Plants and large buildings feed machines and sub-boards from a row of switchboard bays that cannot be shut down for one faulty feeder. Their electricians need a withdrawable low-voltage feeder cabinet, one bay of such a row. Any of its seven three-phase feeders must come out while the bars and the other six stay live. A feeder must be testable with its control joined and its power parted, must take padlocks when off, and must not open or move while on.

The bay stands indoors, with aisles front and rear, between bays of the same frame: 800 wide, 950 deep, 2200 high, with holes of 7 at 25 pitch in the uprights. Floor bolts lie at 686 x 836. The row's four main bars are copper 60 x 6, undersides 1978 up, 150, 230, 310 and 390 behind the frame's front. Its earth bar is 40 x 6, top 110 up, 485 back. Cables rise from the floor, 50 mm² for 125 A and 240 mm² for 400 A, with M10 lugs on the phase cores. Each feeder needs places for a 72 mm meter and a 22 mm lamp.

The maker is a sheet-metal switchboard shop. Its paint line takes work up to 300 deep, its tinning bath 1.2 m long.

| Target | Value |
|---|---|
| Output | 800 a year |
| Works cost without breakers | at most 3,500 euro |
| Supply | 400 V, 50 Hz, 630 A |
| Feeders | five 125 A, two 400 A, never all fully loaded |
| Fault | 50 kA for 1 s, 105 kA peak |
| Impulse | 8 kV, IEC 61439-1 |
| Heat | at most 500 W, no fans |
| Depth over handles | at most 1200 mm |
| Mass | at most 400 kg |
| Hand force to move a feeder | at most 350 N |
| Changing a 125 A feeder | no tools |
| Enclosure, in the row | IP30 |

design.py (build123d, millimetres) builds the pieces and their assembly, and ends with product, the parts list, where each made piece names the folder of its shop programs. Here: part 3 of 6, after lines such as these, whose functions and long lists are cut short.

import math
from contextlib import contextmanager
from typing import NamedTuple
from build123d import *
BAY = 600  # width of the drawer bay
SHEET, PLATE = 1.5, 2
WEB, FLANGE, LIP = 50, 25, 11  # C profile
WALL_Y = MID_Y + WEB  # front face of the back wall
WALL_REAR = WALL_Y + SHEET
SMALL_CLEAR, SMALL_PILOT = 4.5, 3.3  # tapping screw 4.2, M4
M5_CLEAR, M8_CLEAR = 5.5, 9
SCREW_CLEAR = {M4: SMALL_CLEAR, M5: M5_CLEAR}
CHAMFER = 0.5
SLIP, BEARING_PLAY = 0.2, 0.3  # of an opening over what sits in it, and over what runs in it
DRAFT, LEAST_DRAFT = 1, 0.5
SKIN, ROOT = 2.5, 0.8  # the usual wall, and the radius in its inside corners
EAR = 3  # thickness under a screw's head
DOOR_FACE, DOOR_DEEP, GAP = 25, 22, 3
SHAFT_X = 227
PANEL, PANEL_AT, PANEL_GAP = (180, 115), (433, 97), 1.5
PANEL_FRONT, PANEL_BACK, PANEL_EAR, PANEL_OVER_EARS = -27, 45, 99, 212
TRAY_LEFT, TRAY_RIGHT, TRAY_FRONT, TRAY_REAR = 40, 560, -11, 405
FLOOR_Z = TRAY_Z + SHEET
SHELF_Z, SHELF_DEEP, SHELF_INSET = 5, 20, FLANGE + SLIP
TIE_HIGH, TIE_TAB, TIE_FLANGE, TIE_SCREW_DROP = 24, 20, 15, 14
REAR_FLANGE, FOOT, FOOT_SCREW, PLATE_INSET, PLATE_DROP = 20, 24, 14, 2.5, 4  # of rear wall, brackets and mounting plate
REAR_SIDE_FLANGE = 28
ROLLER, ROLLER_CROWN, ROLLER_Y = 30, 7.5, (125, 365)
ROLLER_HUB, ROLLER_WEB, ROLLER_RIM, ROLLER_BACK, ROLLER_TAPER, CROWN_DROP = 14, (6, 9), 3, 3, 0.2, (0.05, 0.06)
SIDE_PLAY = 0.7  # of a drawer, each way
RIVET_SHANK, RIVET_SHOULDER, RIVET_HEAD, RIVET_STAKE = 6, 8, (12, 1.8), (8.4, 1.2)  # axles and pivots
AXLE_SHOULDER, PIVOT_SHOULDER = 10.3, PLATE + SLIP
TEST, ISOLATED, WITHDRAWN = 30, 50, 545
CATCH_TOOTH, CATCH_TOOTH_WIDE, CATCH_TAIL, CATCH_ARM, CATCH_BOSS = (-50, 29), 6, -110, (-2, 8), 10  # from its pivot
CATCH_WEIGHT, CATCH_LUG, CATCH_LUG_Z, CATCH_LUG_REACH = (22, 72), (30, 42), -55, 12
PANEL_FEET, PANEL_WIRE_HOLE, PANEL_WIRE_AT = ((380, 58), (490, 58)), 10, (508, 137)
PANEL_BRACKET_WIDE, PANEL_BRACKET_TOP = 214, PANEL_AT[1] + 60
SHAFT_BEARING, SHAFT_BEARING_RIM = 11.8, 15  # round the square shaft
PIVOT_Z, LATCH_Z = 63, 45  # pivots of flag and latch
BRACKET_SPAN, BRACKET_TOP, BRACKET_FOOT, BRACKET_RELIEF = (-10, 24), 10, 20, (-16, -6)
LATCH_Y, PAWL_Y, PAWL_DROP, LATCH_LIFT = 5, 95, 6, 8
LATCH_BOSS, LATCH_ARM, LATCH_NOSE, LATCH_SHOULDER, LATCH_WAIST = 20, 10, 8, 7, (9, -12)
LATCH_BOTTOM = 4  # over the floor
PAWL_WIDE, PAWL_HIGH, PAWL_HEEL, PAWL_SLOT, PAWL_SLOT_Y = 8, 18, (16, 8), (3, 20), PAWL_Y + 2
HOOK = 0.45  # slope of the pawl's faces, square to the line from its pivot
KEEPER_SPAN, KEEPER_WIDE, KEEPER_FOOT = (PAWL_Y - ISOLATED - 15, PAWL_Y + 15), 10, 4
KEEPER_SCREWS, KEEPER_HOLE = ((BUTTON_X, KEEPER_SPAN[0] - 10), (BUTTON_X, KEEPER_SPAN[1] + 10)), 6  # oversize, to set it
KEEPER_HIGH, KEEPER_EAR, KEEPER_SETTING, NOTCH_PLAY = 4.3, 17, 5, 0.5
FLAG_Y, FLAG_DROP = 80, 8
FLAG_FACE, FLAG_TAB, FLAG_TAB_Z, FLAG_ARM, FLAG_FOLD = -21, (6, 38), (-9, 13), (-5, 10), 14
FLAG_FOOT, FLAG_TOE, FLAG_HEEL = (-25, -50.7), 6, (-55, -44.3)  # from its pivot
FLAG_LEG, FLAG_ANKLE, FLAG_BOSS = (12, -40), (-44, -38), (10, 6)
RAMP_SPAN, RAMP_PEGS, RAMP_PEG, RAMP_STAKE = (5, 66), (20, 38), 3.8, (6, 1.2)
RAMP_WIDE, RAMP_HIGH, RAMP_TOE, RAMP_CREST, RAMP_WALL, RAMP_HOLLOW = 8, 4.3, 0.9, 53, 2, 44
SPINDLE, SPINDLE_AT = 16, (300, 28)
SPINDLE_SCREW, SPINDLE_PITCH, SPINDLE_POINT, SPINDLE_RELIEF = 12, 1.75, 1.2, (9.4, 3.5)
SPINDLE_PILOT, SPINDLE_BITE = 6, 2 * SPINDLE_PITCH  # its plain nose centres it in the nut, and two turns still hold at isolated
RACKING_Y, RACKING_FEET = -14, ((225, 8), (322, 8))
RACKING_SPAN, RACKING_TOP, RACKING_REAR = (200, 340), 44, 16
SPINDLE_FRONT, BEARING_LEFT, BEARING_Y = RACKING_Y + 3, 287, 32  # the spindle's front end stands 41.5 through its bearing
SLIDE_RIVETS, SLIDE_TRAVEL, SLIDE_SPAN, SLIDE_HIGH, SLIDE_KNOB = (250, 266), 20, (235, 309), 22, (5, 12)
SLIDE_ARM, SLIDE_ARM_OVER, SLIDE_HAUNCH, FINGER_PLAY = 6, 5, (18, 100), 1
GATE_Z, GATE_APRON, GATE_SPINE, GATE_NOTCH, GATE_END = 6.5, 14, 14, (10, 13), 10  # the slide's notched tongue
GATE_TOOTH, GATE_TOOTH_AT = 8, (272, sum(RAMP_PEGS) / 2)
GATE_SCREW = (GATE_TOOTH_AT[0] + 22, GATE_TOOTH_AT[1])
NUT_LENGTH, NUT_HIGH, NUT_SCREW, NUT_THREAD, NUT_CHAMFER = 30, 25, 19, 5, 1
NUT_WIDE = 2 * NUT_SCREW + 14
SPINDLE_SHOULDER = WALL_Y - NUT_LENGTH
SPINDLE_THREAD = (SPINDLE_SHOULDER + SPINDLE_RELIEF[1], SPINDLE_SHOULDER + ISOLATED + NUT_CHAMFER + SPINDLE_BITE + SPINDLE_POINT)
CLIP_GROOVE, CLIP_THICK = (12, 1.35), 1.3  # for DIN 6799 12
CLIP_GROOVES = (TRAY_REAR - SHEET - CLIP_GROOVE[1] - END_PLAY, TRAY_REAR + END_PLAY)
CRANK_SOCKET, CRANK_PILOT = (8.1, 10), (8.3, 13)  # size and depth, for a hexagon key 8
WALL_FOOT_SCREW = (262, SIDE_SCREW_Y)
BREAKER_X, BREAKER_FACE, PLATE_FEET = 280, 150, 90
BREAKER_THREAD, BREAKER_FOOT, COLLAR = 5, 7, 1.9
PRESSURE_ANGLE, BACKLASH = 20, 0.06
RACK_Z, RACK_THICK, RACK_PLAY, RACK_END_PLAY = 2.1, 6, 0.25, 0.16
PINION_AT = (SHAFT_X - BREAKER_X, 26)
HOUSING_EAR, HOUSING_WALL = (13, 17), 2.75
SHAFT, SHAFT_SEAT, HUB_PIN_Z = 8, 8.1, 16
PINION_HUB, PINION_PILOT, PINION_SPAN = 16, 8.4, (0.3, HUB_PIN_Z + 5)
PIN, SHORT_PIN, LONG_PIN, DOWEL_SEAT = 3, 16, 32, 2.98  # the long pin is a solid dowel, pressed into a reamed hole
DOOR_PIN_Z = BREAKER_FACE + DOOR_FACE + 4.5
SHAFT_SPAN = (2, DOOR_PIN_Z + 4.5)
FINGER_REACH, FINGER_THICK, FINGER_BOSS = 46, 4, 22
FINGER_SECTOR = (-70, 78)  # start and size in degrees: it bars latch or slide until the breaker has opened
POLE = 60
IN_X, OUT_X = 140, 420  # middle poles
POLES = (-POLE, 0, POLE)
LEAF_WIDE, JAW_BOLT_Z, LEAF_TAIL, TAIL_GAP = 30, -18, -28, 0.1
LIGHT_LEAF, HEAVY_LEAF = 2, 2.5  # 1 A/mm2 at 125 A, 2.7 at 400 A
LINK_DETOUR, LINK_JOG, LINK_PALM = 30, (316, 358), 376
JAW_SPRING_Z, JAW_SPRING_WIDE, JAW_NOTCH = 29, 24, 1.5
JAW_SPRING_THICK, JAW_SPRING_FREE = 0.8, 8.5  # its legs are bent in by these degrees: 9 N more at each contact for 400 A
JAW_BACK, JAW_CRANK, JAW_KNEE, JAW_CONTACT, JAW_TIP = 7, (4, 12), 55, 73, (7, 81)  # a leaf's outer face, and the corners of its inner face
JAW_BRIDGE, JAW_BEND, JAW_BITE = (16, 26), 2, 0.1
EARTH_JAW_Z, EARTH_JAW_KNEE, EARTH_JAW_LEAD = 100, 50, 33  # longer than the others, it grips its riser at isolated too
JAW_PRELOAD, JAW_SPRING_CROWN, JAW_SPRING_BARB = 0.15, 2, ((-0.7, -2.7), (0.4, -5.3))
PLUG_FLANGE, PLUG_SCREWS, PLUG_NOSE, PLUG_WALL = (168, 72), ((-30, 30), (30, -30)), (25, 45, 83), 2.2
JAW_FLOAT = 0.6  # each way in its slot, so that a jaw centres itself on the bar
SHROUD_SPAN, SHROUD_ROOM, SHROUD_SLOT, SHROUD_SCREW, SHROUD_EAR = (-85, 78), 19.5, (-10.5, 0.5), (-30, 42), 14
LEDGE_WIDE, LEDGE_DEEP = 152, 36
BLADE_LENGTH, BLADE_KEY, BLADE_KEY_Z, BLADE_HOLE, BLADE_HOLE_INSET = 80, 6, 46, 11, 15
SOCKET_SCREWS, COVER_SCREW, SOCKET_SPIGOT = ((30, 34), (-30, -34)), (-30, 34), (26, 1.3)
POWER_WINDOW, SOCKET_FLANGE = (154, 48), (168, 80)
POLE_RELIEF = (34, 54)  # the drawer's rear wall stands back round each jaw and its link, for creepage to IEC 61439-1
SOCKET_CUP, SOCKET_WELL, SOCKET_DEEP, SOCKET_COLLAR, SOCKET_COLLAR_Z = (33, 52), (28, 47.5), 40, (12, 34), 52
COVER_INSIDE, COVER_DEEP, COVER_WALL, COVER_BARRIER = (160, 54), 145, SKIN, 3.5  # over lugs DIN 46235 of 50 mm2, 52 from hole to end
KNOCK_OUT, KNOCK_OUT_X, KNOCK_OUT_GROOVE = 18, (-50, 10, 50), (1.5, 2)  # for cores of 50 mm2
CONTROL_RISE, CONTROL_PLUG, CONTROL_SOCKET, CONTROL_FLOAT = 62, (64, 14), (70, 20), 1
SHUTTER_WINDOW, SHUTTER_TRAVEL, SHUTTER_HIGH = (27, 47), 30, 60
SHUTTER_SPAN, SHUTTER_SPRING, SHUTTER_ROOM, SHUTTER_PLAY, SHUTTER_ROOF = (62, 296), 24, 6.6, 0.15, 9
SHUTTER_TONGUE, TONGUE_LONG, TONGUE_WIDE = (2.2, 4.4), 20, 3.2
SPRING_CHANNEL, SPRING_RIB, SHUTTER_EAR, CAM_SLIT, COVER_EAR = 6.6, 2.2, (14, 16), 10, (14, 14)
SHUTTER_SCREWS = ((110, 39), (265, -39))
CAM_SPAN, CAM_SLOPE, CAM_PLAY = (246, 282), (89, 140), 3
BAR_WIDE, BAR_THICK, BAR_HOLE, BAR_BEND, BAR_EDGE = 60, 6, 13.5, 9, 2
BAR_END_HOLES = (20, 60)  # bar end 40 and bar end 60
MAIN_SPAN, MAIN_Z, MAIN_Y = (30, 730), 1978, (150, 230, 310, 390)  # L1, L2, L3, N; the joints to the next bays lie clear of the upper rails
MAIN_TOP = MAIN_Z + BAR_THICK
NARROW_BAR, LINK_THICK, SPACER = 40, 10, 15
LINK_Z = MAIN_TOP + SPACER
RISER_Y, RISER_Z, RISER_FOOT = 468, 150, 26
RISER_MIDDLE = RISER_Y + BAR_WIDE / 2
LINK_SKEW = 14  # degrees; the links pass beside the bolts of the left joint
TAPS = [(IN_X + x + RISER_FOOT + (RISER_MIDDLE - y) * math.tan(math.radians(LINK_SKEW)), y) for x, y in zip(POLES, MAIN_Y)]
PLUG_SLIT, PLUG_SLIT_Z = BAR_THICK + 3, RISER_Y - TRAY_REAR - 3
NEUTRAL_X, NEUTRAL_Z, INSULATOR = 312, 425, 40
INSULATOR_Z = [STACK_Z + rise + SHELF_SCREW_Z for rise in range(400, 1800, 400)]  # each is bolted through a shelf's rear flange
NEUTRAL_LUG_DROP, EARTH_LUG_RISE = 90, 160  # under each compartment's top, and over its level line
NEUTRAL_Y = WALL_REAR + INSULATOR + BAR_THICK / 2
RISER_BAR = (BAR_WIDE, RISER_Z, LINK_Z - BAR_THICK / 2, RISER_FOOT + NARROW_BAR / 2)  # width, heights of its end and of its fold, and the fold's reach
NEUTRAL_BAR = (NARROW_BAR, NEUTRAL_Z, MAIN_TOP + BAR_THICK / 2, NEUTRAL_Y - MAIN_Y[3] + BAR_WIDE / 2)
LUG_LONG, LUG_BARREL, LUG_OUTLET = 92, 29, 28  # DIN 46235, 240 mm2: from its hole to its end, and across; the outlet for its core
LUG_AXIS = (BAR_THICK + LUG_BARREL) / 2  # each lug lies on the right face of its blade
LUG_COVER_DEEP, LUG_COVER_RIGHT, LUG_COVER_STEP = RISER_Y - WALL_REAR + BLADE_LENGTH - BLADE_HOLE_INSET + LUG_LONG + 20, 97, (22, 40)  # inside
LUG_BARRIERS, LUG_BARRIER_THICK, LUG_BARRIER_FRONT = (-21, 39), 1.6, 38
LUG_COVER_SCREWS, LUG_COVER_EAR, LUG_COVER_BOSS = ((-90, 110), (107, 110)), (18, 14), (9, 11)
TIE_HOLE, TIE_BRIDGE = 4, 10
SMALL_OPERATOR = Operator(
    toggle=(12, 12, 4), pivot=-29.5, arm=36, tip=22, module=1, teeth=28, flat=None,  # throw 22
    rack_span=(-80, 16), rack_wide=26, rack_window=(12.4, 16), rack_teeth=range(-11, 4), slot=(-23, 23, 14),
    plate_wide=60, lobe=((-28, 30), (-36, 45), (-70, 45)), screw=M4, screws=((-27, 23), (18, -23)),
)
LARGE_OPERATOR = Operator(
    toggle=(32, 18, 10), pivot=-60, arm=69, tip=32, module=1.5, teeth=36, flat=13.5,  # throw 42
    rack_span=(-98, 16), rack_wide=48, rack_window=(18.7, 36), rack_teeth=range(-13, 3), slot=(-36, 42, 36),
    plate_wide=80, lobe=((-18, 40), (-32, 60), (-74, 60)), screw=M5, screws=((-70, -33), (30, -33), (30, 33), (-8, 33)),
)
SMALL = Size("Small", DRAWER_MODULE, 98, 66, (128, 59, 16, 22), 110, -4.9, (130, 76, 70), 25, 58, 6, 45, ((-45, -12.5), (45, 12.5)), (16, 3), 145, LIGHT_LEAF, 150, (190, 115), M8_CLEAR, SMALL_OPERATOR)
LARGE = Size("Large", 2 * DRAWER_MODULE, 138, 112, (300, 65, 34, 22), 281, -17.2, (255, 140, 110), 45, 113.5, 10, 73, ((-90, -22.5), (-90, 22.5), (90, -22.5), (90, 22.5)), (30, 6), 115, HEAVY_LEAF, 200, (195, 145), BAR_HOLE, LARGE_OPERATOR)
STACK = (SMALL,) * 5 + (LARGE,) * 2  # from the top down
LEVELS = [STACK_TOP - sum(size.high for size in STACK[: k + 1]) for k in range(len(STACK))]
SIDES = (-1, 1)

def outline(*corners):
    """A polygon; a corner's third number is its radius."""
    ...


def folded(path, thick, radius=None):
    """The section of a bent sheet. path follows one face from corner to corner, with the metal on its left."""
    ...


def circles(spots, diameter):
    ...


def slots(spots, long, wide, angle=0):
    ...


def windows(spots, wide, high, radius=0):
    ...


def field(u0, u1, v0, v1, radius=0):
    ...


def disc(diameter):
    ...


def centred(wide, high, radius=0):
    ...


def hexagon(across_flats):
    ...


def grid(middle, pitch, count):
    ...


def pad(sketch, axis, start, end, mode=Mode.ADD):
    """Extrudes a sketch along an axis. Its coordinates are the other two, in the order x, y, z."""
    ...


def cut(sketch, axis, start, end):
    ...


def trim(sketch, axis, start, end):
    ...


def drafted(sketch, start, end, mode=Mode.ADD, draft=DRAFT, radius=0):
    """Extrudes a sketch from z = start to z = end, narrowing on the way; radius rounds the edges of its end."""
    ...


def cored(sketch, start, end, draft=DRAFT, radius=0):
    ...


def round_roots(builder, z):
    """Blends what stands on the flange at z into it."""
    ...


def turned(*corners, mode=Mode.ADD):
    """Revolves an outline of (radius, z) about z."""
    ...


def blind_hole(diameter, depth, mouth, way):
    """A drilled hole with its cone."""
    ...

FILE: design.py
def rear_wall(size):
    left, right, front = TRAY_LEFT + SHEET, TRAY_RIGHT - SHEET, TRAY_REAR - REAR_FLANGE
    control = windows([(OUT_X, size.plug_z + CONTROL_RISE)], *(side + CONTROL_FLOAT for side in CONTROL_PLUG))
    lap = TRAY_REAR - REAR_SIDE_FLANGE
    pad(folded([(right, lap), (right, TRAY_REAR), (left, TRAY_REAR), (left, lap)], SHEET), "z", FLOOR_Z + 2 * SHEET, size.top - 2 * SHEET)
    pad(folded([(front, FLOOR_Z), (TRAY_REAR, FLOOR_Z), (TRAY_REAR, size.top), (front, size.top)], SHEET), "x", left + 2 * SHEET, right - 2 * SHEET)
    cut(circles(size.wall_screws, SMALL_PILOT), "x", left, right)
    cut(circles([(TRAY_REAR + JAW_BOLT_Z, EARTH_JAW_Z)], M8_CLEAR), "x", right - SHEET, right)
    pilots = [(middle - x, size.plug_z + z) for middle in (IN_X, OUT_X) for x, z in PLUG_SCREWS]
    pilots.append((IN_X + SHROUD_SCREW[0], size.plug_z + SHROUD_SCREW[1]))
    power = windows([(IN_X, size.plug_z), (OUT_X, size.plug_z)], *POWER_WINDOW, 2)
    joints = [(middle + x + outward * size.link[1] / 2, size.plug_z) for middle, outward in zip((IN_X, OUT_X), SIDES) for x in POLES]
    for openings in (power, windows(joints, *POLE_RELIEF, 2), control, circles(pilots, SMALL_PILOT)):
        cut(openings, "y", TRAY_REAR - SHEET, TRAY_REAR)


def make_small_rear_wall():
    with BuildPart() as wall:
        rear_wall(SMALL)
    return wall.part


def make_large_rear_wall():
    with BuildPart() as wall:
        rear_wall(LARGE)
        cut(circles([SPINDLE_AT], SPINDLE + BEARING_PLAY), "y", TRAY_REAR - SHEET, TRAY_REAR)
        cut(circles([WALL_FOOT_SCREW], SMALL_PILOT), "z", FLOOR_Z, FLOOR_Z + SHEET)
    return wall.part


def make_tie():
    """Spot-welded between the tray's sides; its origin is on its top edge and on the face that takes the mounting plate."""
    left, right = TRAY_LEFT + SHEET, TRAY_RIGHT - SHEET
    with BuildPart() as tie:
        pad(folded([(left, TIE_TAB), (left, 0), (right, 0), (right, TIE_TAB)], SHEET), "z", -TIE_HIGH, -3 * SHEET)
        pad(folded([(TIE_FLANGE, 0), (0, 0), (0, -TIE_HIGH)], SHEET), "x", left + TIE_TAB, right - TIE_TAB)
        cut(circles([(BAY - BREAKER_X, -TIE_SCREW_DROP)], SMALL_PILOT), "y", 0, SHEET)
    return tie.part


def mounting_plate(size):
    """Drawn collars carry the threads for the breaker."""
    half, fixings = size.case[0] / 2 - PLATE_INSET, [(BREAKER_X + x, size.plug_z + z) for x, z in size.fixings]
    front, back = size.plate_y, size.plate_y + PLATE
    pad(folded([(front, size.top - PLATE_DROP), (front, FLOOR_Z), (front + FOOT, FLOOR_Z)], PLATE), "x", BREAKER_X - half, BREAKER_X + half)
    pad(circles(fixings, BREAKER_THREAD + PLATE), "y", back, back + COLLAR)
    cut(circles(fixings, BREAKER_THREAD), "y", front, back + COLLAR)
    cut(circles([(BREAKER_X, size.top - TIE_SCREW_DROP)], SMALL_CLEAR), "y", front, back)
    cut(circles(grid(size.alarm_tie, (0, TIE_BRIDGE), (1, 2)), TIE_HOLE), "y", front, back)
    cut(circles(size.plate_feet, SMALL_PILOT), "z", FLOOR_Z, FLOOR_Z + PLATE)


def make_small_mounting_plate():
    with BuildPart() as plate:
        mounting_plate(SMALL)
    return plate.part


def make_large_mounting_plate():
    with BuildPart() as plate:
        mounting_plate(LARGE)
        cut(circles([SPINDLE_AT], SPINDLE + 1), "y", LARGE.plate_y, LARGE.plate_y + PLATE)
    return plate.part


def make_panel_bracket():
    """Carries the instrument panel and closes its back. Its arm is the front bearing of the breaker's shaft, in either size of drawer."""
    x, half = PANEL_AT[0], PANEL_BRACKET_WIDE / 2
    with BuildPart() as bracket:
        pad(folded([(PANEL_BACK, PANEL_BRACKET_TOP), (PANEL_BACK, FLOOR_Z), (PANEL_BACK + FOOT, FLOOR_Z)], SHEET), "x", x - half, x + half)
        pad(field(SHAFT_X - SHAFT_BEARING_RIM, x, SMALL.shaft_z - SHAFT_BEARING_RIM, PANEL_BRACKET_TOP, 5), "y", PANEL_BACK, PANEL_BACK + SHEET)
        cut(circles([(SHAFT_X, size.shaft_z) for size in (SMALL, LARGE)], SHAFT_BEARING), "y", PANEL_BACK, PANEL_BACK + SHEET)
        cut(circles(grid(PANEL_AT, (2 * PANEL_EAR, 0), (2, 1)), SMALL_PILOT), "y", PANEL_BACK, PANEL_BACK + SHEET)
        cut(circles([PANEL_WIRE_AT], PANEL_WIRE_HOLE), "y", PANEL_BACK, PANEL_BACK + SHEET)  # for the instruments' wires
        cut(circles(PANEL_FEET, SMALL_PILOT), "z", FLOOR_Z, FLOOR_Z + SHEET)
    return bracket.part


def make_shutter_cam():
    """Spot-welded behind the drawer at plug height; its slope has opened the shutter before the jaws arrive."""
    left, right = CAM_SPAN
    straight, tip = CAM_SLOPE
    with BuildPart() as cam:
        pad(folded([(tip, PLATE / 2), (0, PLATE / 2), (0, -FOOT)], PLATE), "x", left, right)
        trim(outline((left, 0), (right, 0), (right, straight, 10), (left, tip, 2)), "z", -FOOT, PLATE)
    return cam.part


def make_drop_catch():
    """Rocks on the tray's right side. Its weight holds the tooth up, which stops the drawer while the rear rollers are still under their lips.
    Eased back, with a thumb on the tail, the drawer is free for lifting out; on the way in, the tooth's slope dips under by itself."""
    (face, tip), (low, high), (near, far), boss, sole = CATCH_TOOTH, CATCH_ARM, CATCH_WEIGHT, CATCH_BOSS, CATCH_LUG_Z + 2.5 * PLATE
    weight = [(boss, -boss, 3), (near, sole, 3), (far, sole, 3), (far, -boss, 3)]
    tooth = [(boss, boss), (face + CATCH_TOOTH_WIDE, tip), (face, tip, 1), (face, high, 1)]
    with BuildPart() as catch:
        pad(outline((CATCH_TAIL, high, 4), (CATCH_TAIL, low, 4), (face, low), (-boss, -boss), *weight, *tooth), "x", 0, PLATE)
        pad(folded([(-CATCH_LUG_REACH, CATCH_LUG_Z), (PLATE, CATCH_LUG_Z), (PLATE, sole)], PLATE), "y", *CATCH_LUG)
        cut(disc(RIVET_SHOULDER + SLIP), "x", 0, PLATE)
    return catch.part


# Drawer: rollers, latch, flag and racking gear


def make_roller():
    bore, rim, face = (RIVET_SHOULDER + SLIP) / 2, ROLLER / 2, TRAY_LEFT - FLANGE - SHEET - SIDE_PLAY
    (near, far), boss, inside, play = ROLLER_WEB, ROLLER_HUB / 2, rim - ROLLER_RIM, BEARING_PLAY / 2
    hub = [(boss, far, ROOT), (boss - ROLLER_TAPER, AXLE_SHOULDER - play), (bore, AXLE_SHOULDER - play), (bore, play), (boss - ROLLER_TAPER, play), (boss, near, ROOT)]
    tread = [(rim - CROWN_DROP[0], ROLLER_BACK, 1), (rim, ROLLER_CROWN), (rim - CROWN_DROP[1], face, 2)]
    with BuildPart() as roller:
        turned(*hub, (inside, near, ROOT), (inside + ROLLER_TAPER, ROLLER_BACK), *tread, (inside + ROLLER_TAPER, face), (inside, far, ROOT))
    return roller.part


def rivet_outline(shoulder):
    """From the root of the shank over shoulder and head to the axis."""
    bearing, head, top = RIVET_SHOULDER / 2, RIVET_HEAD[0] / 2, shoulder + RIVET_HEAD[1]
    return [(RIVET_SHANK / 2, 0), (bearing, 0), (bearing, shoulder, 0.2), (head, shoulder, 0.3), (head, top, 0.8), (0, top)]


def shoulder_rivet(shoulder):
    """Staked in a sheet whose face is z = 0."""
    stake, end = RIVET_STAKE[0] / 2, -SHEET - RIVET_STAKE[1]
    with BuildPart() as rivet:
        turned((0, end), (stake, end, 0.8), (stake, -SHEET), (RIVET_SHANK / 2, -SHEET), *rivet_outline(shoulder))
    return rivet.part


def make_roller_axle():
    return shoulder_rivet(AXLE_SHOULDER)


def make_pivot_rivet():
    return shoulder_rivet(PIVOT_SHOULDER)


def pivot_bracket(height):
    """Spot-welded to the tray's floor; its origin is the pivot."""
    low = FLOOR_Z - height
    with BuildPart() as bracket:
        pad(folded([(-BRACKET_FOOT, low), (0, low), (0, BRACKET_TOP)], SHEET), "y", *BRACKET_SPAN)
        cut(outline((BRACKET_SPAN[0], low), (0, low), (0, BRACKET_RELIEF[0]), (BRACKET_SPAN[0], BRACKET_RELIEF[1])), "x", -BRACKET_FOOT, 0)
        cut(disc(RIVET_SHANK), "x", -SHEET, 0)
    return bracket.part


def make_pivot_bracket():
    return pivot_bracket(PIVOT_Z)


def make_latch_bracket():
    return pivot_bracket(LATCH_Z)


def make_latch():
    """About its pivot: the button pushes the lower arm and the pawl drops into the keeper.
    The shaft's finger bars the nose while the breaker is on; with the pawl out of its notch, the nose bars the finger."""
    pawl, floor, nose = PAWL_Y - LATCH_Y, FLOOR_Z - LATCH_Z, SMALL.shaft_z - LATCH_Z
    arm, front, back, rake = LATCH_ARM / 2, pawl - PAWL_WIDE / 2, pawl + PAWL_WIDE / 2, PAWL_DROP * HOOK
    spine, throat, top = LATCH_NOSE + arm, LATCH_NOSE - arm, nose + LATCH_NOSE
    upper_arm = [(spine, LATCH_SHOULDER, 2), (spine, top, 2), (-arm, top, 2), (-arm, nose), (throat, nose, 0.5), (throat, 0), (-arm, 0)]
    lower_arm = [(-arm, floor + LATCH_BOTTOM, 2), (arm, floor + LATCH_BOTTOM, 2), (*LATCH_WAIST, 2)]
    heel = [(pawl - PAWL_HEEL[0], floor + PAWL_HEEL[1], 2), (pawl - PAWL_HEEL[0], floor), (front, floor)]
    hook = [(front - rake, floor - PAWL_DROP, 0.3), (back - rake, floor - PAWL_DROP, 0.5), (back, floor), (back, floor + PAWL_HIGH, 2)]
    with BuildPart() as latch:
        pad(outline(*upper_arm, *lower_arm, *heel, *hook), "x", 0, PLATE)
        pad(disc(LATCH_BOSS), "x", 0, PLATE)
        cut(disc(RIVET_SHOULDER + SLIP), "x", 0, PLATE)
    return latch.part


def make_keeper():
    """Stands up through the shelf, z = 0, with a notch each for connected, test and isolated. It is set with the drawer home."""
    (start, end), half, top = KEEPER_SPAN, KEEPER_WIDE / 2, KEEPER_HIGH
    with BuildPart() as keeper:
        pad(field(start, end, -SHEET, top), "x", -half, half)
        pad(field(start - KEEPER_EAR, end + KEEPER_EAR, -SHEET - KEEPER_FOOT, -SHEET, 1), "x", -half, half)
        for out in (0, TEST, ISOLATED):
            toe = PAWL_Y - out - PAWL_WIDE / 2 - NOTCH_PLAY - (FLOOR_Z - SHELF_Z) * HOOK
            heel = toe + PAWL_WIDE + 2 * NOTCH_PLAY
            cut(outline((toe, 0), (heel, 0), (heel + top * HOOK, top), (toe + top * HOOK, top)), "x", -half, half)
        cut(circles([(0, y) for x, y in KEEPER_SCREWS], KEEPER_HOLE), "z", -SHEET - KEEPER_FOOT, 0)
    return keeper.part


def make_flag():
    """About its pivot: the foot rides on the ramp, the heel stops on the tray's floor, the tab shows in the door's window."""
    front, (low, high), (foot, sole), toe = FLAG_FACE - FLAG_Y, FLAG_ARM, FLAG_FOOT, FLAG_TOE / 2
    (rake, instep), (back, boss) = FLAG_LEG, FLAG_BOSS
    leg = [(foot - rake, instep, 2), (foot - toe, FLAG_ANKLE[0]), (foot - toe, sole), (foot + toe, sole), (foot + toe, FLAG_ANKLE[1], 2)]
    root = front + FLAG_FOLD - PLATE
    with BuildPart() as flag:
        pad(folded([(0, front + FLAG_FOLD), (0, front), (FLAG_TAB[1], front)], PLATE), "z", low, FLAG_TAB_Z[1])
        pad(field(*FLAG_TAB, *FLAG_TAB_Z), "y", front, front + PLATE)
        pad(outline((root, low), (FLAG_HEEL[0] - rake, low, 2), FLAG_HEEL, *leg, (back, -boss, boss), (back, high, boss), (root, high)), "x", 0, PLATE)
        pad(circles([FLAG_FOOT], FLAG_TOE), "x", 0, PLATE)
        cut(disc(RIVET_SHOULDER + SLIP), "x", 0, PLATE)
    return flag.part


def ramp_with_pegs(length):
    (start, end), half = RAMP_SPAN, RAMP_WIDE / 2
    with BuildPart() as ramp:
        drafted(field(-half, half, start, end, 1), 0, RAMP_HIGH)
        cut(outline((start, RAMP_TOE), (RAMP_CREST, RAMP_HIGH), (start, RAMP_HIGH)), "x", -half, half)
        cored(field(RAMP_WALL - half, half - RAMP_WALL, RAMP_HOLLOW, end - RAMP_WALL, 1), 0, RAMP_HIGH - SKIN)
        pad(circles([(0, y) for y in RAMP_PEGS], RAMP_PEG), "z", -length, 0)
    return ramp.part


def make_ramp():
    """Lies on the shelf, z = 0; its two pegs are heat-staked underneath."""
    head, high = RAMP_STAKE
    with BuildPart() as ramp:
        add(ramp_with_pegs(SHEET))
        pad(circles([(0, y) for y in RAMP_PEGS], head), "z", -SHEET - high, -SHEET)
    return ramp.part


def make_racking_bracket():
    """Its rear web is the spindle's front bearing; its front web carries the slide and guides the crank."""
    with BuildPart() as bracket:
        pad(folded([(RACKING_Y, RACKING_TOP), (RACKING_Y, FLOOR_Z), (RACKING_REAR, FLOOR_Z)], SHEET), "x", *RACKING_SPAN)
        pad(folded([(RACKING_REAR, FLOOR_Z), (BEARING_Y, FLOOR_Z), (BEARING_Y, RACKING_TOP)], SHEET), "x", BEARING_LEFT, RACKING_SPAN[1])
        cut(circles([SPINDLE_AT], SPINDLE + BEARING_PLAY), "y", RACKING_Y, BEARING_Y)
        cut(circles([(rivet, SPINDLE_AT[1]) for rivet in SLIDE_RIVETS], RIVET_SHANK), "y", RACKING_Y, RACKING_Y + SHEET)
        cut(circles(RACKING_FEET, SMALL_PILOT), "z", FLOOR_Z, FLOOR_Z + SHEET)
    return bracket.part


def gate(start):
    """Seen from above: a notch each for connected, test and isolated."""
    (x, y), (deep, wide) = GATE_TOOTH_AT, GATE_NOTCH
    tips, end = x + GATE_TOOTH / 2, y + ISOLATED + wide / 2 + GATE_END
    roots, edge = tips - deep, []
    for out in (0, TEST, ISOLATED):
        near, far = y + out - wide / 2, y + out + wide / 2
        edge += [(tips, near, 1), (roots, near, 1), (roots, far, 1), (tips, far, 1)]
    return outline((roots - GATE_SPINE, start), (tips, start), *edge, (tips, end, 1), (roots - GATE_SPINE, end, 3))


def make_crank_slide():
    """Covers the crank's socket. The shaft's finger bars its tail while the breaker is on; open, the tail bars the finger.
    Its gate lies under the tray, and lets it shut only where a notch meets the keeper."""
    z, back, (left, right), (proud, knob) = SPINDLE_AT[1], RACKING_Y - SLIP / 2, SLIDE_SPAN, SLIDE_KNOB
    low, high, top = z - SLIDE_HIGH / 2, z + SLIDE_HIGH / 2, LARGE.shaft_z + SLIDE_ARM_OVER
    tail, span = SHAFT_X + FINGER_REACH + FINGER_PLAY, SLIDE_RIVETS[1] - SLIDE_RIVETS[0] + SLIDE_TRAVEL
    arm = [(tail + SLIDE_ARM, high, 2), (tail + SLIDE_ARM, top, 2), (tail, top, 2), (tail, z + SLIDE_HAUNCH[1]), (tail - SLIDE_HAUNCH[0], high)]
    with BuildPart() as slide:
        pad(folded([(right, back), (left, back), (left, -DOOR_FACE - proud)], PLATE), "z", z - knob / 2, z + knob / 2)
        pad(outline((left + 2.5 * PLATE, low), (right, low), (right, high), *arm, (left + 2.5 * PLATE, high)), "y", back - PLATE, back)
        pad(folded([(back - PLATE, low), (back - PLATE, GATE_Z), (back + GATE_APRON, GATE_Z)], PLATE), "x", left + 2.5 * PLATE, right)
        pad(gate(back + GATE_APRON), "z", GATE_Z, GATE_Z + PLATE)
        cut(slots([(SLIDE_RIVETS[0] + span / 2, z)], span + RIVET_SHOULDER + SLIP / 2, RIVET_SHOULDER + SLIP), "y", back - PLATE, back)
    return slide.part


def make_gate_keeper():
    """Its tooth stands up through the shelf, z = 0, and bears on the window's edges."""
    tooth, half, reach, sole = GATE_TOOTH / 2, KEEPER_WIDE / 2, GATE_SCREW[0] - GATE_TOOTH_AT[0], -SHEET - KEEPER_FOOT
    end = reach + GATE_TOOTH
    with BuildPart() as keeper:
        pad(outline((-tooth, sole, 1), (end, sole, 1), (end, -SHEET), (tooth, -SHEET), (tooth, KEEPER_HIGH), (-tooth, KEEPER_HIGH)), "y", -half, half)
        cut(circles([(reach, 0)], SMALL_CLEAR), "z", sole, 0)
    return keeper.part


def make_racking_spindle():
    """Along z from the frame's face: a socket for the crank, two grooves for clips astride the rear wall, and the thread.
    With the drawer home its shoulder lands on the nut, so that a forced crank bends no wall."""
    radius, screw, neck, (root, end), (groove, wide) = SPINDLE / 2, SPINDLE_SCREW / 2, SPINDLE_RELIEF[0] / 2, SPINDLE_THREAD, CLIP_GROOVE
    pilot, tip = screw - SPINDLE_POINT, end + SPINDLE_PILOT
    nose = [(pilot, end), (pilot, tip - SPINDLE_POINT), (pilot - SPINDLE_POINT, tip), (0, tip)]
    tail = [(radius, SPINDLE_SHOULDER), (neck, SPINDLE_SHOULDER), (neck, root), (screw, root), (screw, end - SPINDLE_POINT), *nose]
    with BuildPart() as spindle:
        turned((0, SPINDLE_FRONT), (radius - CHAMFER, SPINDLE_FRONT), (radius, SPINDLE_FRONT + CHAMFER), *tail)
        for start in CLIP_GROOVES:
            turned((groove / 2, start), (radius, start), (radius, start + wide), (groove / 2, start + wide), mode=Mode.SUBTRACT)
        blind_hole(*CRANK_PILOT, (0, 0, SPINDLE_FRONT), (0, 0, 1))
        cut(hexagon(CRANK_SOCKET[0]), "z", SPINDLE_FRONT, SPINDLE_FRONT + CRANK_SOCKET[1])
    return spindle.part

def make_racking_nut():
    radius = SPINDLE_SCREW / 2
    with BuildPart() as nut:
        pad(centred(NUT_WIDE, NUT_HIGH), "z", 0, NUT_LENGTH)
        turned((0, 0), (radius, 0), (radius, NUT_LENGTH - NUT_CHAMFER), (radius + NUT_CHAMFER, NUT_LENGTH), (0, NUT_LENGTH), mode=Mode.SUBTRACT)
        cut(circles([(side * NUT_SCREW, 0) for side in SIDES], NUT_THREAD), "z", 0, NUT_LENGTH)
    return nut.part


# Rotary operator, from the middle of the breaker's face


def toggle_slot(operator):
    left, right, wide = operator.slot
    return field(left, right, -wide / 2, wide / 2, 1)


def operator_plate(operator):
    (left, right), half = operator.span, operator.plate_wide / 2
    corners = [(left, -half), (right, -half), (right, half), *operator.lobe, (left, operator.rack_wide / 2 + RACK_PLAY + HOUSING_WALL)]
    with BuildPart() as plate:
        pad(outline(*[(*corner, 4) for corner in corners]), "z", 0, PLATE)
        cut(toggle_slot(operator), "z", 0, PLATE)
        cut(circles([PINION_AT], PINION_HUB + SLIP), "z", 0, PLATE)
        cut(circles(operator.screws, SCREW_CLEAR[operator.screw]), "z", 0, PLATE)
    return plate.part


def make_operator_plate():
    return operator_plate(SMALL_OPERATOR)


def make_large_operator_plate():
    return operator_plate(LARGE_OPERATOR)


def operator_housing(operator):
    """The ends of its channel stop the rack."""
    roof, half, room = RACK_Z + RACK_THICK + SLIP, operator.rack_wide / 2 + RACK_PLAY, 2 * (operator.pitch_radius + operator.module + 1)
    top = roof + SKIN
    with BuildPart() as housing:
        drafted(field(*operator.span, -half - HOUSING_WALL, half + HOUSING_WALL, 3), PLATE, top)
        drafted(circles([PINION_AT], room + 2 * SKIN), PLATE, top)
        drafted(windows([(x, y * 0.9) for x, y in operator.screws], *HOUSING_EAR, 4), PLATE, PLATE + EAR)
        cored(field(*operator.channel, -half, half), PLATE, roof)
        cored(circles([PINION_AT], room), PLATE, roof)
        cut(toggle_slot(operator), "z", roof, top)
        cut(circles([PINION_AT], PINION_HUB + SLIP), "z", roof, top)
        cut(circles(operator.screws, SCREW_CLEAR[operator.screw]), "z", PLATE, PLATE + EAR)
    return housing.part


def make_operator_housing():
    return operator_housing(SMALL_OPERATOR)


def make_large_operator_housing():
    return operator_housing(LARGE_OPERATOR)


def rack_blank(operator):
    """A frame round the toggle, and a tail for the teeth."""
    (left, right), half, tip = operator.rack_span, operator.rack_wide / 2, operator.rack_line + operator.module
    shoulder = [(-right, half), (-right, tip)] if tip < half else []
    with BuildPart() as blank:
        pad(outline(*[(*corner, 1) for corner in ((left, -half), (right, -half), (right, half), *shoulder, (left, tip))]), "z", 0, RACK_THICK)
        cut(centred(*operator.rack_window, 1.5), "z", 0, RACK_THICK)
    return blank.part


def toothed_rack(operator):
    """Its origin is the middle of the window that carries the toggle."""
    module, line = operator.module, operator.rack_line
    half_gap, slope, tip, root = (math.pi * module / 2 + BACKLASH) / 2, math.tan(math.radians(PRESSURE_ANGLE)), line + module, line - 1.25 * module
    mouth, floor = half_gap + module * slope, half_gap - 1.25 * module * slope
    with BuildPart() as rack:
        add(rack_blank(operator))
        with BuildSketch():
            with Locations(*[(x, 0) for x in operator.gaps]):
                Polygon((-floor, root), (floor, root), (mouth, tip), (-mouth, tip), align=None)
        extrude(amount=RACK_THICK, mode=Mode.SUBTRACT)
    return rack.part


def make_rack():
    return toothed_rack(SMALL_OPERATOR)


def make_large_rack():
    return toothed_rack(LARGE_OPERATOR)


def gear_outline(module, teeth):
    pitch = module * teeth / 2
    base, tip, root = pitch * math.cos(math.radians(PRESSURE_ANGLE)), pitch + module, pitch - 1.25 * module

    def involute(radius):
        angle = math.acos(min(base / radius, 1))
        return math.tan(angle) - angle

    def flank(tooth, side, radius):
        angle = 2 * math.pi * tooth / teeth + side * ((math.pi * module / 2 - BACKLASH) / (2 * pitch) + involute(pitch) - involute(radius))
        return (radius * math.cos(angle), radius * math.sin(angle))

    with BuildSketch(mode=Mode.PRIVATE) as sketch:
        with BuildLine():
            for tooth in range(teeth):
                for side in SIDES:
                    Line(flank(tooth, side, root), flank(tooth, side, base))
                    ThreePointArc(*(flank(tooth, side, radius) for radius in (base, pitch, tip)))
                Line(flank(tooth, -1, tip), flank(tooth, 1, tip))
                Line(flank(tooth, 1, root), flank(tooth + 1, -1, root))
        make_face()
    return sketch.sketch


def toothed_pinion(operator):
    (start, end), hub, across = PINION_SPAN, PINION_HUB / 2, 2 * operator.pitch_radius
    with BuildPart() as pinion:
        pad(gear_outline(operator.module, operator.teeth), "z", RACK_Z, RACK_Z + RACK_THICK)
        if operator.flat:
            cut(field(operator.flat, across, -across, across), "z", start, end)
        turned((0, start), (hub, start), (hub, end - CHAMFER), (hub - CHAMFER, end), (0, end))
        cut(disc(PINION_PILOT), "z", start, end)
        cut(centred(SHAFT_SEAT, SHAFT_SEAT), "z", start, end)
        cut(circles([(0, HUB_PIN_Z)], PIN), "y", -hub, hub)
    return pinion.part


def make_pinion():
    return toothed_pinion(SMALL_OPERATOR)


def make_large_pinion():
    return toothed_pinion(LARGE_OPERATOR)


def make_shaft():
    with BuildPart() as shaft:
        pad(centred(SHAFT, SHAFT), "z", *SHAFT_SPAN)
        cut(circles([(0, HUB_PIN_Z)], PIN), "y", -SHAFT, SHAFT)
        cut(circles([(0, DOOR_PIN_Z)], DOWEL_SEAT), "y", -SHAFT, SHAFT)
    return shaft.part


def make_interlock_finger():
    with BuildPart() as finger:
        pad(disc(FINGER_BOSS), "z", 0, FINGER_THICK)
        with BuildSketch() as sector:
            with BuildLine():
                rim = CenterArc((0, 0), FINGER_REACH, *FINGER_SECTOR)
                Polyline(rim @ 1, (0, 0), rim @ 0)
            make_face()
            fillet(sector.vertices().sort_by(Axis.X)[1:], 1)
        extrude(amount=FINGER_THICK, dir=(0, 0, 1))
        cut(centred(SHAFT_SEAT, SHAFT_SEAT), "z", 0, FINGER_THICK)
    return finger.part


# Plugs, sockets and shutters


def drawer_link(size, pole):
    """From a breaker's terminal to the jaw of pole -1 (inner), 0 or 1 (outer), where it ends in a palm as wide as the jaw.
    Its origin is on the breaker's axis; turned over, it serves the other side."""
    wide, thick = size.link
    seat, start, z = BREAKER_FACE + size.pad_depth, size.terminal - 0.44 * wide, pole * size.pole
    clear = OUT_X - BREAKER_X + size.jaw_tail
    leg, edge = clear + pole * POLE, -wide / 2
    detour = [(leg, size.plate_y + LINK_DETOUR), (clear, size.plate_y + LINK_DETOUR), (clear, seat)] if leg < size.case[0] / 2 else [(leg, seat)]
    jog = [(y - pole * 0.2 * wide, height + edge) for y, height in zip(LINK_JOG, (z, 0)) if pole]
    with BuildPart() as link:
        pad(folded([(leg, TRAY_REAR - 0.1), *detour, (start, seat)], thick, 1.5 * thick), "z", -2 * POLE, 2 * POLE)
        with BuildSketch(mode=Mode.PRIVATE) as side:
            add(folded([(0, z + edge), *jog, (TRAY_REAR, edge)], wide, 4))
            if wide < LEAF_WIDE:
                add(field(LINK_PALM, WALL_Y, -LEAF_WIDE / 2, LEAF_WIDE / 2, 5))
        trim(side.sketch, "x", 0, BAY)
        cut(circles([(size.terminal, z)], 1.1 * size.terminal_screw), "y", seat - thick, seat)
        cut(circles([(TRAY_REAR + JAW_BOLT_Z, 0)], M8_CLEAR), "x", leg, leg + thick)
    return link.part


def make_small_inner_link():
    return drawer_link(SMALL, -1)


def make_small_middle_link():
    return drawer_link(SMALL, 0)


def make_small_outer_link():
    return drawer_link(SMALL, 1)


def make_large_inner_link():
    return drawer_link(LARGE, -1)


def make_large_middle_link():
    return drawer_link(LARGE, 0)


def make_large_outer_link():
    return drawer_link(LARGE, 1)


def pole_windows(wide, high, radius=0, middle=0):
    return windows([(middle + x, 0) for x in POLES], wide, high, radius)


def make_plug_housing():
    """On the drawer's rear wall, z = 0. Its three noses are slit for bars 6 thick at 60 centres; its ledge reaches in under the jaws' bolts."""
    wide, high, nose = PLUG_NOSE
    with BuildPart() as housing:
        drafted(centred(*PLUG_FLANGE, 5), 0, EAR)
        drafted(pole_windows(wide, high, 4.5), EAR, nose, draft=LEAST_DRAFT)
        round_roots(housing, EAR)
        cored(pole_windows(wide - 2 * PLUG_WALL, high - 2 * PLUG_WALL, 2.5), nose, EAR, LEAST_DRAFT, ROOT)
        cored(pole_windows(PLUG_SLIT, high + 2 * SKIN), nose, PLUG_SLIT_Z)
        drafted(field(-LEDGE_WIDE / 2, LEDGE_WIDE / 2, -SHROUD_ROOM - EAR, -SHROUD_ROOM, 1), 0, -LEDGE_DEEP, draft=LEAST_DRAFT)
        cut(pole_windows(2 * (LARGE.jaw_tail + JAW_FLOAT), LEAF_WIDE + SLIP), "z", 0, EAR)
        cut(circles(PLUG_SCREWS, SMALL_CLEAR), "z", 0, EAR)
    return housing.part


def shroud_outline():
    return field(*SHROUD_SPAN, -SHROUD_ROOM, SHROUD_ROOM + SKIN, 1)


def make_jaw_shroud():
    """Inside the rear wall, z = 0, over the incoming plug's ledge. It has a cell for each jaw's joint, which stays live behind an open door."""
    deep, room, (x, y) = LEDGE_DEEP - SHEET, SHROUD_ROOM, SHROUD_SCREW
    walls = (SHROUD_SPAN[0] + SKIN / 2, -POLE / 2, POLE / 2, SHROUD_SPAN[1] - SKIN / 2)
    with BuildPart() as shroud:
        drafted(shroud_outline(), 0, deep, draft=LEAST_DRAFT)
        drafted(field(x - SHROUD_EAR / 2, x + SHROUD_EAR / 2, 0, y + SHROUD_EAR / 2, 3), 0, EAR)
        for left, right, pole in zip(walls, walls[1:], POLES):
            cored(field(left + SKIN / 2, right - SKIN / 2, -2 * room, room, 1.5), 0, deep - SKIN, LEAST_DRAFT, ROOT)
            cut(field(pole + SHROUD_SLOT[0], pole + SHROUD_SLOT[1], -2 * room, room - 1.5, 1), "z", deep - SKIN, deep)
        cut(circles([SHROUD_SCREW], SMALL_CLEAR), "z", 0, EAR)
    return shroud.part


def jaw(thick, knee=JAW_KNEE, lead=0):
    """Two leaves, folded from one blank over a bridge, with their tails back to back. They are bent closer than the bar is thick."""
    inner, tail, crown = JAW_BACK - thick, TAIL_GAP / 2, LEAF_WIDE / 2 + SLIP / 2 + JAW_BEND + thick
    mouth = [(JAW_TIP[0], JAW_TIP[1] + lead), (BAR_THICK / 2 - JAW_BITE, JAW_CONTACT + lead), (inner, knee)]
    leaf = folded([*mouth, (inner, JAW_CRANK[1]), (tail, JAW_CRANK[0]), (tail, LEAF_TAIL)], thick, JAW_BEND)
    for section in (leaf, leaf.mirror(Plane.YZ)):
        pad(section, "y", -LEAF_WIDE / 2, LEAF_WIDE / 2)
    pad(folded([(JAW_BACK, 0), (JAW_BACK, crown), (-JAW_BACK, crown), (-JAW_BACK, 0)], thick, JAW_BEND), "z", *JAW_BRIDGE)
    cut(circles([(0, JAW_BOLT_Z)], M8_CLEAR), "x", -JAW_BACK, JAW_BACK)


def make_small_jaw():
    with BuildPart() as small:
        jaw(SMALL.leaf)
    return small.part


def make_large_jaw():
    with BuildPart() as large:
        jaw(LARGE.leaf)
        cut(windows(grid((0, JAW_SPRING_Z + JAW_SPRING_WIDE / 2), (LEAF_WIDE, 0), (2, 1)), 2 * JAW_NOTCH, JAW_SPRING_WIDE + SLIP), "x", -JAW_BACK, JAW_BACK)
    return large.part


def make_earth_jaw():
    """Bolted to the tray's side and rear wall: it makes first and breaks last, and a fault current draws its leaves together."""
    with BuildPart() as earth:
        jaw(HEAVY_LEAF, EARTH_JAW_KNEE, EARTH_JAW_LEAD)
    return earth.part


def make_heavy_jaw_spring():
    """Straddles both leaves, snaps into their notches and squeezes them onto the bar."""
    half, thick = JAW_BACK - JAW_PRELOAD, JAW_SPRING_THICK
    top, notch = LEAF_WIDE / 2 + JAW_SPRING_CROWN, JAW_NOTCH - LEAF_WIDE / 2
    leg = [(half, top), (half, notch), *((half + x, notch + y) for x, y in JAW_SPRING_BARB)]
    with BuildPart() as spring:
        pad(folded([(-x, y) for x, y in leg[::-1]] + leg, thick, 4 * thick), "z", 0, JAW_SPRING_WIDE)
    return spring.part


def blade_outline():
    """Along the socket's z; the notches key it in the moulding."""
    front, half = RISER_Y - WALL_REAR, LEAF_WIDE / 2
    with BuildSketch(mode=Mode.PRIVATE) as sketch:
        add(field(-half, half, front, front + BLADE_LENGTH))
        add(circles([(side * half, BLADE_KEY_Z) for side in SIDES], BLADE_KEY), mode=Mode.SUBTRACT)
    return sketch.sketch


def make_terminal_blade():
    with BuildPart() as blade:
        pad(blade_outline(), "x", -BAR_THICK / 2, BAR_THICK / 2)
        cut(circles([(0, RISER_Y - WALL_REAR + BLADE_LENGTH - BLADE_HOLE_INSET)], BLADE_HOLE), "x", -BAR_THICK, BAR_THICK)  # bar end 30, for a lug M10
    return blade.part


def make_socket_housing():
    """Behind the back wall, z = 0, moulded round its three blades. Two spigots in the wall's window take the cables' weight."""
    with BuildPart() as housing:
        drafted(centred(*SOCKET_FLANGE, 5), 0, EAR)
        drafted(pole_windows(*SOCKET_CUP, 4), EAR, SOCKET_DEEP + EAR)
        fillet(housing.edges().group_by(Axis.Z)[-1], SKIN)
        round_roots(housing, EAR)
        drafted(pole_windows(*SOCKET_COLLAR, 2), SOCKET_DEEP + EAR, SOCKET_COLLAR_Z)
        cored(pole_windows(*SOCKET_WELL, 2), 0, SOCKET_DEEP, radius=ROOT)
        for x in POLES:
            cut(blade_outline(), "x", x - BAR_THICK / 2, x + BAR_THICK / 2)
        drafted(windows([(side * POLE / 2, 0) for side in SIDES], SOCKET_SPIGOT[0], POWER_WINDOW[1] - 2 * SLIP, 2), 0, -SOCKET_SPIGOT[1])
        cut(circles([*SOCKET_SCREWS, COVER_SCREW], SMALL_CLEAR), "z", 0, EAR)
    return housing.part


def make_terminal_cover():
    """Three closed cells for a 125 A feeder. Each core leaves rearward through a knock-out, and the cover slides back along the cores."""
    (wide, high), wall, (groove, deep), spots = COVER_INSIDE, COVER_WALL, KNOCK_OUT_GROOVE, [(x, 0) for x in KNOCK_OUT_X]
    with BuildPart(mode=Mode.PRIVATE) as room:
        drafted(centred(wide, high, 4), EAR, COVER_DEEP - EAR)
        cored(windows([(side * POLE / 2, 0) for side in SIDES], COVER_BARRIER, 2 * POLE), COVER_DEEP - EAR, SOCKET_DEEP, LEAST_DRAFT)  # reach in between the socket's cups
        fillet(room.edges().group_by(Axis.Z)[-1], ROOT)
    with BuildPart() as cover:
        drafted(centred(wide + 2 * wall, high + 2 * wall, 6), EAR, COVER_DEEP)
        fillet(cover.edges().group_by(Axis.Z)[-1], 1.2 * wall)
        drafted(windows([(COVER_SCREW[0], COVER_SCREW[1] - 1)], *COVER_EAR, 3), EAR, EAR + wall)
        add(room.part, mode=Mode.SUBTRACT)
        cut(circles(spots, KNOCK_OUT) - circles(spots, KNOCK_OUT - 2 * groove), "z", COVER_DEEP - deep, COVER_DEEP)
        cut(circles([COVER_SCREW], SMALL_CLEAR), "z", EAR, EAR + wall)
    return cover.part


def lug_cover_plan(wall):
    """Seen from above, with the back wall at y = 0. It widens on the right behind the control conduit."""
    half, right, rear, (near, far), corner = COVER_INSIDE[0] / 2 + wall, LUG_COVER_RIGHT + wall, LUG_COVER_DEEP + wall, LUG_COVER_STEP, 3 + wall
    return outline((-half, 0), (half, 0), (half, near - wall / 2, 5), (right, far - wall / 2, 5), (right, rear, corner), (-half, rear, corner))


def lug_cover_half():
    """Three cells for a 400 A feeder, split on the cores' plane, z = 0, so that the halves go on and come off with the cable in place."""
    high, wall = COVER_INSIDE[1] / 2, COVER_WALL
    with BuildPart(mode=Mode.PRIVATE) as room:
        drafted(lug_cover_plan(0), 0, high)
        for x in LUG_BARRIERS:
            cored(field(x - LUG_BARRIER_THICK / 2, x + LUG_BARRIER_THICK / 2, LUG_BARRIER_FRONT, LUG_COVER_DEEP + wall), high, 0, LEAST_DRAFT)
        fillet(room.edges().group_by(Axis.Z)[-1], ROOT)
    drafted(lug_cover_plan(wall), 0, high + wall, radius=wall)
    drafted(windows(LUG_COVER_SCREWS, *LUG_COVER_EAR, 1.5), 0, wall)
    add(room.part, mode=Mode.SUBTRACT)
    cut(circles([(x + LUG_AXIS, 0) for x in POLES], LUG_OUTLET), "y", LUG_COVER_DEEP - wall, LUG_COVER_DEEP + wall)
    cut(centred(BAY, 2 * POLE), "y", 0, EAR)


def make_upper_lug_cover():
    """Its forked ear is screwed to the socket's flange."""
    (x, z), half, roof = COVER_SCREW, COVER_EAR[0] / 2, COVER_INSIDE[1] / 2 + COVER_WALL
    tip, slot = z + SMALL_CLEAR, SMALL_CLEAR / 2
    with BuildPart() as cover:
        lug_cover_half()
        pad(outline((-x - half, roof), (half - x, roof), (half - x - SLIP, tip, 2), (SLIP - x - half, tip, 2)), "y", EAR, EAR + COVER_WALL)
        cut(outline((-x - slot, z - slot, 2), (slot - x, z - slot, 2), (slot - x + SLIP, tip), (-x - slot - SLIP, tip)), "y", EAR, EAR + COVER_WALL)
        cut(circles(LUG_COVER_SCREWS, SMALL_CLEAR), "z", 0, COVER_WALL)
    return cover.part


def make_lower_lug_cover():
    """Its bosses take the upper half's two screws."""
    boss, high = LUG_COVER_BOSS
    with BuildPart() as cover:
        lug_cover_half()
        drafted(circles(LUG_COVER_SCREWS, boss), COVER_WALL, high)
        cored(circles(LUG_COVER_SCREWS, SMALL_PILOT + SLIP), 0, high, LEAST_DRAFT)
        mirror(about=Plane.XY, mode=Mode.REPLACE)
    return cover.part


def make_shutter_guide():
    """On the front of the back wall, z = 0, at plug height. Its left end and the spring's ribs stop the shutter."""
    left, right = SHUTTER_SPAN[0] - SHUTTER_TRAVEL - SHUTTER_PLAY, SHUTTER_SPAN[1] + SHUTTER_SPRING + SLIP / 2
    half, channel, room = SHUTTER_HIGH / 2 + BEARING_PLAY, SPRING_CHANNEL / 2, SHUTTER_ROOM
    with BuildPart() as guide:
        drafted(field(left - SKIN, right + SKIN, -half - SKIN, half + SKIN, 2), 0, SHUTTER_ROOF)
        drafted(windows([(x, y * 0.96) for x, y in SHUTTER_SCREWS], *SHUTTER_EAR, 3), 0, EAR)
        cored(field(left, SHUTTER_SPAN[1] + SLIP, -half, half), 0, room)
        cored(field(SHUTTER_SPAN[1] - SKIN, right, -channel, channel), 0, room)
        for side in SIDES:
            cored(field(SHUTTER_SPAN[1] + SKIN, right, side * (channel + SPRING_RIB), side * half), 0, room)
        cut(pole_windows(*SHUTTER_WINDOW, 2, IN_X), "z", room, SHUTTER_ROOF)
        cut(field(CAM_SPAN[0] - CAM_PLAY, CAM_SPAN[1] + CAM_PLAY, -CAM_SLIT / 2, CAM_SLIT / 2), "z", room, SHUTTER_ROOF)
        cut(circles(SHUTTER_SCREWS, SMALL_CLEAR), "z", 0, EAR)
    return guide.part


def make_shutter():
    """The tongue at its end carries the spring."""
    (left, right), half, top = SHUTTER_SPAN, SHUTTER_HIGH / 2, SHUTTER_ROOM - SHUTTER_PLAY
    with BuildPart() as shutter:
        pad(field(left, right, -half, half, 1), "z", SHUTTER_PLAY, SHUTTER_TONGUE[0])
        drafted(field(left, right, -half, half, 1), SHUTTER_TONGUE[0], top, draft=LEAST_DRAFT)
        pad(field(right - 2, right + TONGUE_LONG, -TONGUE_WIDE / 2, TONGUE_WIDE / 2, 1), "z", *SHUTTER_TONGUE)
        cored(field(left - SKIN, right - SKIN, SKIN - half, half - SKIN), top, SHUTTER_PLAY + SKIN)
        cut(pole_windows(*SHUTTER_WINDOW, 2, IN_X), "z", 0, top)
        cut(field(CAM_SPAN[0] - CAM_PLAY, CAM_SPAN[1], -CAM_SLIT / 2, CAM_SLIT / 2), "z", 0, top)
    return shutter.part


# Busbars


def bar_end_holes(start, end):
    return [(x, 0) for offset in BAR_END_HOLES for x in (start + offset, end - offset)]


def make_main_bar():
    """Bar end 60 at both ends, for the fishplates to the next bays, which lie on top, and a hole for each riser."""
    taps = [(x, 0) for x, y in TAPS] + [(NEUTRAL_X, 0)]
    with BuildPart() as bar:
        pad(field(*MAIN_SPAN, -BAR_WIDE / 2, BAR_WIDE / 2), "z", 0, BAR_THICK)
        cut(circles(bar_end_holes(*MAIN_SPAN) + taps, BAR_HOLE), "z", 0, BAR_THICK)
    return bar.part


def bus_link(phase):
    reach, end = (RISER_MIDDLE - MAIN_Y[phase]) / math.cos(math.radians(LINK_SKEW)), BAR_END_HOLES[0]
    with BuildPart() as link:
        pad(field(-NARROW_BAR / 2, NARROW_BAR / 2, -end, reach + end), "z", 0, LINK_THICK)
        cut(circles([(0, 0), (0, reach)], BAR_HOLE), "z", 0, LINK_THICK)
    return link.part


def make_long_bus_link():
    return bus_link(0)


def make_middle_bus_link():
    return bus_link(1)


def make_short_bus_link():
    return bus_link(2)


def make_bus_spacer():
    with BuildPart() as spacer:
        pad(centred(NARROW_BAR, BAR_WIDE), "z", 0, SPACER)
        cut(disc(BAR_HOLE), "z", 0, SPACER)
    return spacer.part


def bent_bar(wide, end, corner, reach):
    """Drawn bar with round edges. Its middle runs along z from end to corner, and then along x to reach."""
    with BuildLine(Plane.XZ, mode=Mode.PRIVATE) as path:
        FilletPolyline((0, end), (0, corner), (reach, corner), radius=BAR_BEND + BAR_THICK / 2)
    sweep(Plane.XY.offset(end) * centred(BAR_THICK, wide, BAR_EDGE), path.line)


def make_riser():
    """Edge on to the drawers, with its top folded over under the link."""
    with BuildPart() as riser:
        bent_bar(*RISER_BAR)
        cut(circles([(RISER_FOOT, 0)], BAR_HOLE), "z", LINK_Z - BAR_THICK, LINK_Z)
    return riser.part


def make_neutral_riser():
    """Stands on four insulators, with a hole for each feeder's lug: M8 for 125 A, M12 for 400 A."""
    with BuildPart() as riser:
        bent_bar(*NEUTRAL_BAR)
        cut(circles([(NEUTRAL_Y - MAIN_Y[3], 0)], BAR_HOLE), "z", MAIN_TOP, MAIN_TOP + BAR_THICK)
        cut(circles([(0, z) for z in INSULATOR_Z], M8_CLEAR), "x", -BAR_THICK, BAR_THICK)
        for size, level in zip(STACK, LEVELS):
            cut(circles([(0, level + size.high - NEUTRAL_LUG_DROP)], size.lug_hole), "x", -BAR_THICK, BAR_THICK)
    return riser.part
